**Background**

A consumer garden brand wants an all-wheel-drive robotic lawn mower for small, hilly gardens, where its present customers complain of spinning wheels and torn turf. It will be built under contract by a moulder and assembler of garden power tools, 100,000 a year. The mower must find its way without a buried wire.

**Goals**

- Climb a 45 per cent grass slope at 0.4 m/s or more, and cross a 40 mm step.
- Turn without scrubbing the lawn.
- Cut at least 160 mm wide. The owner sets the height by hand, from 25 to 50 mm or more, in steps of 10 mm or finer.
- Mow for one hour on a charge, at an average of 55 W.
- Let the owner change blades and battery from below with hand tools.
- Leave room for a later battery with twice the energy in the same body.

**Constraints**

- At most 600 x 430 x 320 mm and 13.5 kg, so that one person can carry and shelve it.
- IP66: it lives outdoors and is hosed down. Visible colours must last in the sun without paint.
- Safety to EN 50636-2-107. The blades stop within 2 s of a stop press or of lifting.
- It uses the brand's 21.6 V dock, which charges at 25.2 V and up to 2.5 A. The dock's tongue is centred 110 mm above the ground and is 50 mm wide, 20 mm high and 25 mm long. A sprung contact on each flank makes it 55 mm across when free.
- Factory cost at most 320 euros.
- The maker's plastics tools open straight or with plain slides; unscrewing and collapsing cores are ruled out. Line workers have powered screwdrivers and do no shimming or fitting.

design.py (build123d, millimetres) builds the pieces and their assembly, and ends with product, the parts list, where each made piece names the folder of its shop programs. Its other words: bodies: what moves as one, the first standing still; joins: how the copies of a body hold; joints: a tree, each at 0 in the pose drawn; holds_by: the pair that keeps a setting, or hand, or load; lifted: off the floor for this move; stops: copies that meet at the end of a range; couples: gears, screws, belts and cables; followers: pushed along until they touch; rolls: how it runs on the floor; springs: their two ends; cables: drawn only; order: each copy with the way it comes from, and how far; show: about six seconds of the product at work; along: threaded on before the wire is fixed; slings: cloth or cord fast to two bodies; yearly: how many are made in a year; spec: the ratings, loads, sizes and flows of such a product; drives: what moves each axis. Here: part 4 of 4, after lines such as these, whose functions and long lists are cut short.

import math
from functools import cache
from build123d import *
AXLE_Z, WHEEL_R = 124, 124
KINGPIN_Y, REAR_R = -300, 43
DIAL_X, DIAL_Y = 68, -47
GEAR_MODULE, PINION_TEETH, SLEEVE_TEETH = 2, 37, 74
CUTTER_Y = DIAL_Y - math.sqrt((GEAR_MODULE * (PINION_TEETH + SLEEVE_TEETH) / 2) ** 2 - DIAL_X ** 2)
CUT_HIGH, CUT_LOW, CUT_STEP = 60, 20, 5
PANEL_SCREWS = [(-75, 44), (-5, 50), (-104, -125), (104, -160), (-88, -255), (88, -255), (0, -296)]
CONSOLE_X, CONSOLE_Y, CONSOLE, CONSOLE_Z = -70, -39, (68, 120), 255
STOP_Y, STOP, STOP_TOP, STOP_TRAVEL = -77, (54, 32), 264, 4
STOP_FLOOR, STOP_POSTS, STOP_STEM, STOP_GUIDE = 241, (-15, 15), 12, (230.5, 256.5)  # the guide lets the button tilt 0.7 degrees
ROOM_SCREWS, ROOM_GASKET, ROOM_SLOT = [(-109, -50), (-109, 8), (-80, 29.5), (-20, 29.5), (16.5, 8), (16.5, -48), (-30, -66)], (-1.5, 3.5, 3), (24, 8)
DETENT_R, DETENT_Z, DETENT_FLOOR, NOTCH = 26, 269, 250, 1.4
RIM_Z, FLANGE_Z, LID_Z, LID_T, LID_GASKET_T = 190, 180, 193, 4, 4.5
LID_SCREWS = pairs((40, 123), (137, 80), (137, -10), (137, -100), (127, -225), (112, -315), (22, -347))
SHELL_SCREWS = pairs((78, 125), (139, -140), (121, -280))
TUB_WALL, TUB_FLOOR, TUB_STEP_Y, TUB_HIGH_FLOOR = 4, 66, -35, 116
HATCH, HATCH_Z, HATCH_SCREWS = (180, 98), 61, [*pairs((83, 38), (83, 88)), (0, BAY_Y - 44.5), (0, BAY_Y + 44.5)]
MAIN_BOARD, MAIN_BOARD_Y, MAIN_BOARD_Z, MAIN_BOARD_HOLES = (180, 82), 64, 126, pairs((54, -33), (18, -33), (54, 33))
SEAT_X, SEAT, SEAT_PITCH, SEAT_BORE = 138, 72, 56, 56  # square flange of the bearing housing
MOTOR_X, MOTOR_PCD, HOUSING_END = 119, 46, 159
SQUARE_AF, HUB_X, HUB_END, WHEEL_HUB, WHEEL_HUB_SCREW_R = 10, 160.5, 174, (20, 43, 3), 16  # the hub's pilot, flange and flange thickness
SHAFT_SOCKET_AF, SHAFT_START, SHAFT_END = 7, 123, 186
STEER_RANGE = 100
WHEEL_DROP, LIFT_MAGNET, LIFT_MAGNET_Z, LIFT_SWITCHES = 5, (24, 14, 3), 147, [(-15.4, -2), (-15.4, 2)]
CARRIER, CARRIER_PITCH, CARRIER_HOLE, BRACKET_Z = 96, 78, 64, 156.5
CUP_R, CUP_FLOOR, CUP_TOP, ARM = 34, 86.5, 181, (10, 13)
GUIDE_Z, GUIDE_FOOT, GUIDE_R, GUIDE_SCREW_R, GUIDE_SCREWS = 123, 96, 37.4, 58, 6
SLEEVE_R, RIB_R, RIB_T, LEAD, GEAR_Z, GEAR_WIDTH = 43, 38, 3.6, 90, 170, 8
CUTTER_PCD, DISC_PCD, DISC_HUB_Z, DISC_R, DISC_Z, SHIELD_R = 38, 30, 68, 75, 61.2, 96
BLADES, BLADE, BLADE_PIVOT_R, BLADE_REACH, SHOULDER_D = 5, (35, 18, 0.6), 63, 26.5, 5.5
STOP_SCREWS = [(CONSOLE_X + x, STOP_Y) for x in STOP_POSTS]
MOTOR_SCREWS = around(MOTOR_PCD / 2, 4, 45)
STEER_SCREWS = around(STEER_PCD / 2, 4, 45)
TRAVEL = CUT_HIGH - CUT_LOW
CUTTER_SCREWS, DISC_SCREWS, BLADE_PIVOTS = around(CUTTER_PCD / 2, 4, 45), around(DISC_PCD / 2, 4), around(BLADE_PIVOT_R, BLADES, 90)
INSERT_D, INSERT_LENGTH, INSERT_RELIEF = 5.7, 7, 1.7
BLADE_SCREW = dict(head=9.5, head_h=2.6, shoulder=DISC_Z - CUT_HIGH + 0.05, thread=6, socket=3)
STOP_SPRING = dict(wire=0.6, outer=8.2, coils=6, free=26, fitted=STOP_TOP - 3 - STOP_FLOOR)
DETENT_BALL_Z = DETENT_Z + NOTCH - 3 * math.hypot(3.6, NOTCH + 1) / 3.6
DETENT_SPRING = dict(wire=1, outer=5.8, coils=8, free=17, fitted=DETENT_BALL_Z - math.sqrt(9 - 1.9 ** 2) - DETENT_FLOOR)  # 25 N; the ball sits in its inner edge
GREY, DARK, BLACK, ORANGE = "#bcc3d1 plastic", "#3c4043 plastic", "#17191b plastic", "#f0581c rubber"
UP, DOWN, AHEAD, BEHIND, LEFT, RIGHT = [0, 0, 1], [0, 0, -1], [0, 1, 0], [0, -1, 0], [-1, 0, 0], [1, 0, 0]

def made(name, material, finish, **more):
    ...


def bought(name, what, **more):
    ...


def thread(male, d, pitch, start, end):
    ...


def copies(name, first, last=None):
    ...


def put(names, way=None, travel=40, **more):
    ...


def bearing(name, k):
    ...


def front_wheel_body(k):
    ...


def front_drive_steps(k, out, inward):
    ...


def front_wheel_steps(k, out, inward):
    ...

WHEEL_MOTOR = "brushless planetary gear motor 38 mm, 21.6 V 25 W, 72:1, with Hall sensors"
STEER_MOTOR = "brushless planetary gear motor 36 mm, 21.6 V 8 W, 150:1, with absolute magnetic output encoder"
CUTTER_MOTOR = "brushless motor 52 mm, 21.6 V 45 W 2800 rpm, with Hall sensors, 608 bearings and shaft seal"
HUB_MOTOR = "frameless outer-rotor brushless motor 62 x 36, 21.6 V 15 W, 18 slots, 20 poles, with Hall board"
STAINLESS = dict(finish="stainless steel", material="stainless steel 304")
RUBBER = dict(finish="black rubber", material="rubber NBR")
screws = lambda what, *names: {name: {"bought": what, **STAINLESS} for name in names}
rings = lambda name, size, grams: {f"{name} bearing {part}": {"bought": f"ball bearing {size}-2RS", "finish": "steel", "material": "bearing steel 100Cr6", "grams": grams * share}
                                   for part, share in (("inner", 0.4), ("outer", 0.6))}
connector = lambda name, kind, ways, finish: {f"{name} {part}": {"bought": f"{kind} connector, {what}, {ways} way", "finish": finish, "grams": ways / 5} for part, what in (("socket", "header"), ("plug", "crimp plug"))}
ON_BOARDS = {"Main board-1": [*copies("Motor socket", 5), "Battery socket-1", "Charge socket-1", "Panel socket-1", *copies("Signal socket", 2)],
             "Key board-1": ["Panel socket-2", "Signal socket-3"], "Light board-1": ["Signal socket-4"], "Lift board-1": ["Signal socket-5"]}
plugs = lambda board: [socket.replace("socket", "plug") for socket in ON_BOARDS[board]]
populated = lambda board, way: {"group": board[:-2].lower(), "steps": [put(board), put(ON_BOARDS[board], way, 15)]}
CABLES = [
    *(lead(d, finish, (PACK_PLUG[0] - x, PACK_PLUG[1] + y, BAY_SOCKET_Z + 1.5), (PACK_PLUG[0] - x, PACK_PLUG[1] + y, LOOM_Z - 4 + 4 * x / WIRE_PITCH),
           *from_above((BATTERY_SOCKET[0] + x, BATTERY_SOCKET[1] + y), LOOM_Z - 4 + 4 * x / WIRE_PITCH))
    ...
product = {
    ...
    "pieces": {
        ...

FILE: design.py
        **made("Key mat", "silicone", "#9a9ea3 rubber"), **made("Wheel cover", "ASA", "#222426 plastic"), **made("Hub cap", "ASA", "#303336 plastic"),
        **made("Front tyre", "TPE", ORANGE), **made("Rear tyre", "TPU", ORANGE), **made("Front wheel", "PP-GF30", BLACK), **made("Wheel hub", "aluminium A380", "aluminium"),
        **made("Console cover", "ASA", BLACK), **made("Console gasket", "foam", "black rubber"), **made("Bellows", "rubber EPDM", "black rubber"), **made("Crown cover", "PA6-GF30", BLACK),
        **made("Tub", "PP-GF30", BLACK), **made("Lid", "PP-GF30", DARK), **made("Lid gasket", "foam", "white rubber"),
        **made("Battery hatch", "PP-GF30", BLACK), **made("Hatch gasket", "foam", "black rubber"), **made("Charging contact", "phosphor bronze", "nickel"),
        **made("Bearing housing", "aluminium A380", "aluminium", threads=[thread(False, 3, 0.5, (*p, MOTOR_X), (*p, MOTOR_X + 9)) for p in MOTOR_SCREWS]),
        **made("Wheel shaft", "stainless steel 303", "stainless steel", threads=[thread(True, 8, 1.25, (0, 0, HUB_END + 1.7), (0, 0, SHAFT_END))]),
        **made("Carrier", "aluminium A380", "aluminium"), **made("Steering bracket", "galvanised steel DX51D", "zinc steel"), **made("Kingpin", "stainless steel 303", "stainless steel"),
        **made("Fork", "aluminium A380", "aluminium"), **made("Leg cover", "PA6-GF30", BLACK), **made("Axle keeper", "zinc", "zinc steel"),
        **made("Rear axle", "stainless steel 303", "stainless steel"), **made("Hub drum", "aluminium A380", "aluminium"), **made("Hub cover", "aluminium A380", "aluminium"),
        **made("Dial shaft", "aluminium 6061-T6", "aluminium"), **made("Dial pinion", "PA6", "#d8d4c4 plastic"), **made("Cam sleeve", "acetal (POM)", "white plastic"),
        **made("Guide drum", "PP-GF30", DARK), **made("Motor cup", "PP-GF30", BLACK), **made("Shield", "PP-GF30", BLACK), **made("Disc hub", "aluminium A380", "aluminium"),
        **made("Cutting disc", "PA6-GF30", BLACK), **made("Blade", "stainless steel 420", "stainless steel"),
        **made("Blade screw", "stainless steel 304", "stainless steel", threads=[thread(True, 4, 0.7, (0, 0, -BLADE_SCREW["shoulder"] - 0.9), (0, 0, -BLADE_SCREW["shoulder"] - BLADE_SCREW["thread"]))]),
        **made("Stop spring", "stainless steel 304", "stainless steel"), **made("Detent spring", "stainless steel 304", "stainless steel"),
        # The boards are varnished against damp after soldering, which is not listed as a step
        **made("Main board", "FR4", "green plastic"), **made("Key board", "FR4", "green plastic"), **made("Light board", "FR4", "white plastic"), **made("Lift board", "FR4", "green plastic"),
        **bought("Wheel gearmotor", WHEEL_MOTOR, finish="steel", material="steel", grams=620), **bought("Wheel gearmotor output", WHEEL_MOTOR, finish="steel", material="steel", grams=12),
        **bought("Steering gearmotor", STEER_MOTOR, finish="steel", material="steel", grams=300, threads=[thread(False, 3, 0.5, (*p, BRACKET_Z + 2), (*p, BRACKET_Z + 8)) for p in STEER_SCREWS]),
        **bought("Steering gearmotor output", STEER_MOTOR, finish="steel", material="steel", grams=14),
        **bought("Cutter motor", CUTTER_MOTOR, finish="blackened steel", material="steel", grams=590, threads=[thread(False, 4, 0.7, (*p, CUP_FLOOR + 3), (*p, CUP_FLOOR + 12)) for p in CUTTER_SCREWS]),
        **bought("Cutter motor shaft", CUTTER_MOTOR, finish="steel", material="steel", grams=15, threads=[thread(False, 4, 0.7, (0, 0, DISC_HUB_Z - 1.7), (0, 0, DISC_HUB_Z + 9.3))]),
        **bought("Hub stator", HUB_MOTOR, finish="copper", material="steel", grams=400),
        **bought("Hub magnet ring", HUB_MOTOR, finish="steel", material="steel", grams=175),
        **bought("Battery", "lithium-ion pack 6S1P 18650, 21.6 V 3 Ah, 15 A, with protection board, thermistor and fuse", finish="#2f5fb5 plastic", material="ABS", grams=450),
        **bought("Bay socket", "blind-mate panel connector, socket, 6 way, 8.5 A a contact", finish="black plastic", material="PA6", grams=3),
        **bought("Pack pad", "self-adhesive foam pad 16 x 16 x 3", finish="black rubber", material="foam"),
        **bought("Antenna plug", "MCX coaxial connector, plug", finish="gold", material="brass C360", grams=2),
        **bought("Camera", "sealed colour camera module, 140 degrees, 5 V 1 W", finish="black plastic", material="ABS", grams=30),
        **bought("Camera window", "cover glass 38 x 15 x 1", finish="#1c2416 glass", material="glass", grams=1.4),
        **bought("Vision module", "vision and RTK computer module with Wi-Fi, Bluetooth and 4G, 5 V 6 W, with heat sink", finish="aluminium", material="aluminium", grams=140),
        **bought("Antenna", "three-band GNSS patch antenna on ground plate", finish="white plastic", material="ABS", grams=130),
        **bought("Sounder", "waterproof sounder 36 mm, 5 V 0.5 W", finish="black plastic", material="ABS", grams=18),
        **connector("Motor", "Micro-Fit 3.0", 10, "black plastic"), **connector("Battery", "Micro-Fit 3.0", 6, "black plastic"), **connector("Charge", "Micro-Fit 3.0", 2, "black plastic"),
        **connector("Panel", "JST PH", 10, "white plastic"), **connector("Signal", "JST PH", 4, "white plastic"),
        **bought("Vent", "snap-in pressure vent 10 mm with PTFE membrane", finish="black plastic", material="PA6", grams=1),
        **bought("Receptacle", "sealed panel connector M12, push-pull, with O-ring and flying leads", finish="nickel", material="brass C360", grams=12, threads=[thread(True, 12, 1, (0, 0, -LID_T), (0, 0, 3.5))]),
        **bought("Receptacle nut", "panel nut M12 x 1", finish="nickel", material="brass C360", threads=[thread(False, 12, 1, (0, 0, 0), (0, 0, 3))]),
        **bought("Angled plug", "sealed connector M12, push-pull, angled plug moulded on its lead", finish="black plastic", material="PA6", grams=14),
        **bought("Grommet", "slit sealing grommet for a 12 mm hole", **RUBBER), **bought("Twin grommet", "slit two-wire sealing grommet for a 12 mm hole", **RUBBER),
        **bought("Console grommet", "slit sealing grommet for a 24 x 8 slot", **RUBBER),
        **bought("Fork grommet", "oval grommet for a 10 x 16 slot", **RUBBER), **bought("Kingpin grommet", "oval grommet for a 5 x 8 slot", **RUBBER),
        **bought("Kingpin wire seal", "single wire seal for an 8 mm bore", **RUBBER), **bought("Axle wire seal", "single wire seal for a 5 mm bore", **RUBBER),
        **rings("Wheel", 6001, 21), **rings("Outboard", 6902, 16), **rings("Hub", 6901, 11),
        **bought("Lower bush", "flanged polymer plain bush 15 x 17 x 9", finish="grey plastic", material="PA6", grams=1), **bought("Upper bush", "oiled sintered bronze bush 15 x 21 x 8", finish="bronze", material="sintered bronze", grams=9),
        **bought("Wheel seal", "radial shaft seal 15 x 28 x 5", **RUBBER), **bought("Hub seal", "radial shaft seal 12 x 20 x 4", **RUBBER), **bought("Kingpin seal", "radial shaft seal 15 x 21 x 3", **RUBBER),
        **bought("Dial seal", "radial shaft seal 15 x 24 x 5", **RUBBER),
        **bought("Seat O-ring", "ORING 56x2"), **bought("Carrier O-ring", "ORING 66x2"), **bought("Motor O-ring", "ORING 46x1.5"), **bought("Hub O-ring", "ORING 59x1.5"),
        **bought("Bore circlip", "circlip DIN 472 28 x 1.2", finish="blackened steel", material="spring steel", flexible=True),
        **bought("Kingpin circlip", "circlip DIN 471 15 x 1", finish="blackened steel", material="spring steel", flexible=True),
        **bought("Detent ball", "BALL 6"), **bought("Stop magnet", "MAGNET 6x6"), **bought("Lift magnet", "neodymium ring magnet 24 x 14 x 3, axial, north pole marked", finish="nickel", material="steel", grams=6.7),
        **bought("Blade insert", "knurled heat-set insert M4 x 7, counterbored", finish="brass", material="brass C360", threads=[thread(False, 4, 0.7, (0, 0, -INSERT_RELIEF), (0, 0, -INSERT_LENGTH))]),
        **bought("Stop washer", "washer DIN 9021 M3", **STAINLESS), **screws("washer DIN 9021 M4", "Hub washer"), **screws("ISO7089 M8", "Wheel washer"), **screws("ISO7040 M8", "Wheel nut"),
        **screws("TAPPING 3.9x13", "Lid screw", "Panel screw", "Hatch screw", "Carrier screw", "Drum screw", "Seat screw", "Wheel hub screw"), **screws("TAPPING 3.9x16", "Shell screw", "Skirt screw"),
        **screws("TAPPING 2.9x9.5", "Cover screw", "Main board screw", "Bay socket screw", "Key board screw", "Light board screw", "Bezel screw", "Stop screw", "Vision screw", "Antenna screw", "Bumper screw",
                 "Console screw", "Lift board screw"),
        **screws("TAPPING 2.9x13", "Pod screw", "Contact screw"), **screws("ISO4762 M3x10", "Gearmotor screw"), **screws("ISO4762 M3x6", "Steering motor screw"), **screws("ISO4762 M3x8", "Bracket screw"),
        # All machine screws and the blade screws are set with thread-locker, which is not listed as a join
        **screws("ISO7380 M3x8", "Keeper screw", "Leg cover screw", "Crown screw"), **screws("ISO7380 M2.5x8", "Hub cover screw"), **screws("ISO7380 M4x12", "Cutter motor screw"), **screws("ISO7380 M4x10", "Disc screw"),
    },
    "bodies": {
        "chassis": ["Tub-1"],
        "left wheel": front_wheel_body(1), "right wheel": front_wheel_body(2),
        "steering shaft": ["Steering gearmotor output-1"],
        "fork": ["Fork-1", "Fork grommet-1", "Kingpin-1", "Kingpin circlip-1", "Lift magnet-1", "Leg cover-1", "Crown cover-1", "Rear axle-1", "Hub stator-1", *copies("Crown screw", 2),
                 "Kingpin grommet-1", "Kingpin wire seal-1", "Axle wire seal-1", *copies("Hub bearing inner", 2), *copies("Axle keeper", 2), *copies("Keeper screw", 2), *copies("Leg cover screw", 2)],
        "rear wheel": ["Hub drum-1", "Hub cover-1", "Rear tyre-1", "Hub magnet ring-1", "Hub O-ring-1", *copies("Hub bearing outer", 2), *copies("Hub seal", 2), *copies("Hub cover screw", 6)],
        "dial": ["Height knob-1", "Dial shaft-1", "Dial pinion-1"], "detent": ["Detent ball-1"], "sleeve": ["Cam sleeve-1"],
        "carriage": ["Motor cup-1", "Motor O-ring-1", "Cutter motor-1", "Shield-1", *copies("Cutter motor screw", 4)],
        "disc": ["Cutting disc-1", "Disc hub-1", "Cutter motor shaft-1", "Hub washer-1", *copies("Disc screw", 5), *copies("Blade insert", BLADES), *copies("Blade screw", BLADES)],
        **{f"blade {k}": [f"Blade-{k}"] for k in range(1, BLADES + 1)},
        "stop button": ["Stop button-1", *copies("Stop magnet", 2), *copies("Stop washer", 2), *copies("Stop screw", 2)],
    },
    "joins": [
        *([f"Front tyre-{k}", f"Front wheel-{k}", "overmould"] for k in (1, 2)), *([f"Hub cap-{k}", f"Wheel cover-{k}", "snap"] for k in (1, 2)),
        *([f"{name} bearing inner-{k}", f"Wheel shaft-{k}", "press"] for name in ("Wheel", "Outboard") for k in (1, 2)), *([f"Wheel seal-{k}", f"Bearing housing-{k}", "press"] for k in (1, 2)),
        *([f"Bore circlip-{k}", f"Bearing housing-{k}", "snap"] for k in (1, 2)), ["Kingpin circlip-1", "Kingpin-1", "snap"],
        ["Kingpin-1", "Fork-1", "press"], *([name, "Carrier-1", "press"] for name in ("Kingpin seal-1", "Lower bush-1", "Upper bush-1")), ["Lift magnet-1", "Kingpin-1", "glue"],
        ["Dial seal-1", "Lid-1", "press"], ["Console grommet-1", "Console cover-1", "press"], ["Light ring-1", "Top panel-1", "glue"],
        ["Hub stator-1", "Rear axle-1", "press"], ["Hub magnet ring-1", "Hub drum-1", "glue"], ["Fork grommet-1", "Fork-1", "press"], ["Kingpin grommet-1", "Kingpin-1", "press"],
        ["Rear tyre-1", "Hub drum-1", "press"],  # stretched over the drum by 2 %
        *([f"{part}-{k}", seat, "press"] for k, seat in ((1, "Hub cover-1"), (2, "Hub drum-1")) for part in ("Hub bearing outer", "Hub seal")),
        *([name, "Cutting disc-1", "press"] for name in copies("Blade insert", BLADES)),  # set hot, so that the plastic fills their knurls
        *([name, "Stop button-1", "glue"] for name in copies("Stop magnet", 2)), ["Vent-1", "Lid-1", "snap"], *([pad, "Battery-1", "glue"] for pad in copies("Pack pad", 2)),
        ["Kingpin wire seal-1", "Kingpin-1", "press"], ["Axle wire seal-1", "Rear axle-1", "press"],
        ["Camera window-1", "Camera pod-1", "glue"], ["Keypad window-1", "Top panel-1", "glue"],
        *([socket, board, "solder"] for board, sockets in ON_BOARDS.items() for socket in sockets),
        # Plugs hold by a latch or detent of their own, which is not drawn
        *([plug, socket, "press"] for board, sockets in ON_BOARDS.items() for plug, socket in zip(plugs(board), sockets)),
        *([f"Angled plug-{k}", f"Receptacle-{k}", "press"] for k in (1, 2)), *([plug, "Vision module-1", "press"] for plug in (*copies("Signal plug", 6, 8), "Antenna plug-1")),
    ],
    "joints": [
        {"name": "left wheel", "type": "hinge", "on": "chassis", "moves": "left wheel", "at": [-SEAT_X, 0, AXLE_Z], "axis": LEFT},
        {"name": "right wheel", "type": "hinge", "on": "chassis", "moves": "right wheel", "at": [SEAT_X, 0, AXLE_Z], "axis": LEFT},
        {"name": "steering", "type": "hinge", "on": "chassis", "moves": "steering shaft", "at": [0, KINGPIN_Y, TUB_HIGH_FLOOR], "axis": UP, "range": [-STEER_RANGE, STEER_RANGE]},
        {"name": "wheel drop", "type": "slide", "on": "steering shaft", "moves": "fork", "at": [0, KINGPIN_Y, TUB_HIGH_FLOOR], "axis": UP, "range": [-WHEEL_DROP, 0], "holds_by": "load", "lifted": True},
        {"name": "rear wheel", "type": "hinge", "on": "fork", "moves": "rear wheel", "at": [0, KINGPIN_Y, REAR_R], "axis": LEFT},
        {"name": "dial", "type": "hinge", "on": "chassis", "moves": "dial", "at": [DIAL_X, DIAL_Y, LID_Z], "axis": UP, "range": [-360 * TRAVEL / LEAD * SLEEVE_TEETH / PINION_TEETH, 0],
         "holds_by": ["Detent ball-1", "Height knob-1"]},
        {"name": "detent", "type": "slide", "on": "chassis", "moves": "detent", "at": [DIAL_X + DETENT_R, DIAL_Y, DETENT_BALL_Z], "axis": UP, "range": [-1, 0]},
        {"name": "sleeve", "type": "hinge", "on": "chassis", "moves": "sleeve", "at": [0, CUTTER_Y, GEAR_Z], "axis": UP, "range": [0, 360 * TRAVEL / LEAD]},
        {"name": "height", "type": "slide", "on": "chassis", "moves": "carriage", "at": [0, CUTTER_Y, GUIDE_Z], "axis": UP, "range": [-TRAVEL, 0]},
        {"name": "disc", "type": "hinge", "on": "carriage", "moves": "disc", "at": [0, CUTTER_Y, CUP_FLOOR], "axis": UP},
        *({"name": f"blade {k}", "type": "hinge", "on": "disc", "moves": f"blade {k}", "at": [x, CUTTER_Y + y, CUT_HIGH], "axis": UP} for k, (x, y) in enumerate(BLADE_PIVOTS, 1)),
        {"name": "stop", "type": "slide", "on": "chassis", "moves": "stop button", "at": [CONSOLE_X, STOP_Y, CONSOLE_Z], "axis": UP, "range": [-STOP_TRAVEL, 0]},
    ],
    "stops": [
        *({"joint": "steering", "at": way * STEER_RANGE, "between": ["Fork-1", "Carrier-1"]} for way in (-1, 1)),
        {"joint": "wheel drop", "at": 0, "between": ["Kingpin-1", "Lower bush-1"]}, {"joint": "wheel drop", "at": -WHEEL_DROP, "between": ["Kingpin circlip-1", "Upper bush-1"]},
        {"joint": "height", "at": 0, "between": ["Motor cup-1", "Lid-1"]}, {"joint": "height", "at": -TRAVEL, "between": ["Motor cup-1", "Guide drum-1"]},
        {"joint": "stop", "at": 0, "between": ["Stop washer-1", "Top panel-1"]}, {"joint": "stop", "at": -STOP_TRAVEL, "between": ["Stop button-1", "Top panel-1"]},
    ],
    "couples": [
        {"follows": "sleeve", "drive": "dial", "ratio": -PINION_TEETH / SLEEVE_TEETH, "between": ["Cam sleeve-1", "Dial pinion-1"]},
        {"follows": "height", "drive": "sleeve", "ratio": -LEAD / 360, "starts": 2, "between": ["Motor cup-1", "Cam sleeve-1"]},
    ],
    "slings": [["Bellows-1", "chassis", "carriage"]],  # fast to tub and cup; it folds
    "followers": [{"joint": "detent", "between": ["Detent ball-1", "Height knob-1"], "toward": 1}],
    "springs": [
        *({"copy": f"Stop spring-{k}", "from": ["chassis", [x, y, STOP_FLOOR]], "to": ["stop button", [x, y, STOP_FLOOR + STOP_SPRING["fitted"]]]} for k, (x, y) in enumerate(STOP_SCREWS, 1)),
        {"copy": "Detent spring-1", "from": ["chassis", [DIAL_X + DETENT_R, DIAL_Y, DETENT_FLOOR]], "to": ["detent", [DIAL_X + DETENT_R, DIAL_Y, DETENT_FLOOR + DETENT_SPRING["fitted"]]]},
    ],
    "drives": [
        *({"joint": f"{side} wheel", "by": [f"Wheel gearmotor-{k}", f"Wheel gearmotor output-{k}"], "rated": 4, "peak": 8, "speed": 228} for k, side in ((1, "left"), (2, "right"))),
        {"joint": "steering", "by": ["Steering gearmotor-1", "Steering gearmotor output-1"], "rated": 1.5, "peak": 3, "speed": 150},
        {"joint": "rear wheel", "by": ["Hub stator-1", "Hub magnet ring-1"], "rated": 0.8, "peak": 1.5, "speed": 650},
        {"joint": "disc", "by": ["Cutter motor-1", "Cutter motor shaft-1"], "rated": 0.15, "peak": 0.3, "speed": 16800},
    ],
    "rolls": {"along": AHEAD, "wheels": [["left wheel", "Front tyre-1"], ["right wheel", "Front tyre-2"], ["rear wheel", "Rear tyre-1"]]},
    "cables": CABLES,
    "order": [
        put("Tub-1"), put("Twin grommet-1", AHEAD, 30), put("Bay socket-1", UP, 90), put(copies("Bay socket screw", 2), UP, 85),
        *front_drive_steps(1, LEFT, RIGHT), *front_drive_steps(2, RIGHT, LEFT),
        {"group": "axle", "steps": [put("Rear axle-1"), put("Hub stator-1", LEFT, 80), put("Axle wire seal-1", LEFT, 25)]},
        {"group": "hub cover", "steps": [put("Hub cover-1"), put("Hub seal-1", RIGHT, 25), put(bearing("Hub", 1), RIGHT, 25), put("Hub O-ring-1", RIGHT, 15)]},
        {"group": "hub", "steps": [put("Hub drum-1"), put("Hub seal-2", LEFT, 75), put(bearing("Hub", 2), LEFT, 75), put("Hub magnet ring-1", LEFT, 55), put("@axle", LEFT, 90),
                                   put("@hub cover", LEFT), put(copies("Hub cover screw", 6), LEFT, 30), put("Rear tyre-1", RIGHT, 90)]},
        {"group": "carrier", "steps": [put("Carrier-1"), put("Lower bush-1", DOWN, 20), put("Kingpin seal-1", UP, 45), put("Upper bush-1", UP)]},
        {"group": "steering motor", "steps": [put("Steering bracket-1"), put(["Steering gearmotor-1", "Steering gearmotor output-1"], UP, 25), put(copies("Steering motor screw", 4), DOWN, 25)]},
        {"group": "rear module", "steps": [
            put("Fork-1"), put("Fork grommet-1", LEFT, 20), put("Kingpin-1", UP, 20), put("Kingpin wire seal-1", DOWN, 25), put("Crown cover-1", DOWN, 60), put(copies("Crown screw", 2), DOWN, 70),
            put("@hub", BEHIND, 70), put(copies("Axle keeper", 2), BEHIND, 45), put(copies("Keeper screw", 2), BEHIND),
            put("Leg cover-1", LEFT, 20), put(copies("Leg cover screw", 2), LEFT, 20), put("@carrier", UP, 50), put("Kingpin circlip-1", UP), put("Kingpin grommet-1", AHEAD, 15),
            put("Lift magnet-1", UP, 20), put("@steering motor", UP, 25), put(copies("Bracket screw", 3), UP, 75), put("Carrier O-ring-1", UP, 110)]},
        put("@rear module", DOWN, 160), put(copies("Carrier screw", 4), DOWN, 30),
        populated("Lift board-1", UP), put("@lift board", path=[[-20, 0, 0], [0, 0, 80]]), put(copies("Lift board screw", 2), UP, 80), put(plugs("Lift board-1"), UP, 70),
        put("Bellows-1", UP, 115), put("Guide drum-1", UP, 105), put(copies("Drum screw", GUIDE_SCREWS), UP, 85),
        put("Motor cup-1", UP, 115), put("Motor O-ring-1", UP, 105), put(["Cutter motor-1", "Cutter motor shaft-1"], UP, 135), put("Shield-1", DOWN), put(copies("Cutter motor screw", 4), DOWN),
        put("Cam sleeve-1", UP, 70, lead=LEAD, at=[0, CUTTER_Y, GEAR_Z]), put("Dial pinion-1", UP),
        populated("Main board-1", UP), put("@main board", UP, 80), put(copies("Main board screw", len(MAIN_BOARD_HOLES)), UP, 80), put(plugs("Main board-1"), UP, 70),
        put("Receptacle-2", BEHIND, 30), put("Receptacle nut-2", AHEAD, 20),
        {"group": "skirt", "steps": [put("Rear skirt-1"), put("Rear bumper-1", BEHIND, 150), put(copies("Bumper screw", 2), AHEAD, 30)]},
        put("@skirt", DOWN, 150), put("Nose-1", AHEAD, 50), put(copies("Skirt screw", 8), UP, 30), put(copies("Charging contact", 2), AHEAD, 55), put(copies("Contact screw", 2), AHEAD, 55),
        {"group": "lid", "steps": [
            put("Lid-1"), put("Lid gasket-1", DOWN, 25), put("Receptacle-1", DOWN, 30), put("Receptacle nut-1", UP, 20), put("Vent-1", UP, 20), put("Vision module-1", DOWN, 25), put(copies("Vision screw", 4), DOWN, 30),
            put(["Antenna-1", "Sounder-1"], UP, 25), put(copies("Antenna screw", 4), UP, 30),
            put("Signal plug-6", RIGHT, 15), put("Signal plug-7", LEFT, 15), put("Signal plug-8", AHEAD, 15), put("Antenna plug-1", BEHIND, 15), put(copies("Grommet", 2), UP, 20)]},
        put("@lid", UP, 60), put(copies("Lid screw", len(LID_SCREWS)), UP), put("Dial seal-1", UP), put("Dial shaft-1", UP),
        {"group": "panel", "steps": [
            put("Top panel-1"), put("Keypad window-1", UP, 20), put("Key mat-1", DOWN, 30), populated("Key board-1", DOWN), put("@key board", DOWN, 20), put(copies("Key board screw", 4), DOWN, 25),
            put(copies("Stop spring", 2), UP, 30), {"group": "button", "steps": [put("Stop button-1"), put(copies("Stop magnet", 2), DOWN, 25)]}, put("@button", UP, 35),
            put(copies("Stop washer", 2), DOWN, 20), put(copies("Stop screw", 2), DOWN, 25), populated("Light board-1", DOWN), put("@light board", UP, 20), put(copies("Light board screw", 3), UP, 25),
            put(plugs("Key board-1") + plugs("Light board-1"), DOWN, 25),
            put("Light ring-1", UP, 20), put("Detent spring-1", UP, 25), put("Detent ball-1", UP, 15), put("Height knob-1", UP, 25), put("Dial bezel-1", UP), put(copies("Bezel screw", 4), DOWN, 35),
            {"group": "console cover", "steps": [put("Console cover-1"), put("Console gasket-1", UP, 15)]}, put("@console cover", DOWN, 25),
            put(copies("Console screw", len(ROOM_SCREWS)), DOWN, 30), put("Console grommet-1", DOWN, 15)]},
        {"group": "pod", "steps": [put("Camera pod-1"), put("Camera window-1", AHEAD, 15)]},
        {"group": "cover", "steps": [put("Upper shell-1"), put("Camera-1", UP), put("@pod", UP, 50), put(copies("Pod screw", 2), DOWN, 30), put("@panel", UP, 60), put(copies("Panel screw", len(PANEL_SCREWS)), DOWN, 30)]},
        put("Angled plug-1", UP, 25), put("Angled plug-2", AHEAD, 25), put("@cover", UP, 200), put(copies("Shell screw", len(SHELL_SCREWS)), DOWN, 30),
        *front_wheel_steps(1, LEFT, RIGHT), *front_wheel_steps(2, RIGHT, LEFT),
        put("Disc hub-1", DOWN, 25), put("Hub washer-1", DOWN, 15), put("Disc screw-5", DOWN, 25),
        {"group": "disc", "steps": [put("Cutting disc-1"), put(copies("Blade insert", BLADES), DOWN, 15), put(copies("Blade", BLADES), DOWN, 10), put(copies("Blade screw", BLADES), DOWN, 15)]},
        put("@disc", DOWN, 25), put(copies("Disc screw", 4), DOWN, 25),
        {"group": "pack", "steps": [put("Battery-1"), put(copies("Pack pad", 2), DOWN, 15)]},
        put("@pack", DOWN, 60), put("Hatch gasket-1", DOWN, 15), put("Battery hatch-1", DOWN, 15), put(copies("Hatch screw", len(HATCH_SCREWS)), DOWN, 25),
    ],
    "show": [
        {"move": {"dial": -200}, "seconds": 1}, {"light": True, "move": {"disc": -720}, "seconds": 0.6, "steady": True},
        {"move": {"roll": 500, "disc": -3600}, "seconds": 1.8, "steady": True}, {"move": {"steering": 90, "disc": -4680}, "seconds": 0.7},
        {"move": {"steering": -60, "disc": -6120}, "seconds": 1}, {"move": {"steering": 0, "disc": -6840}, "seconds": 0.5},
        {"move": {"stop": -STOP_TRAVEL}, "seconds": 0.3}, {"move": {"stop": 0, "dial": 0}, "seconds": 0.7},
    ],
    "spec": {"size": [385, 545, 285], "grams": 12050, "volts": 21.6, "watts": 55, "ip": 66, "run_hours": 1},
}
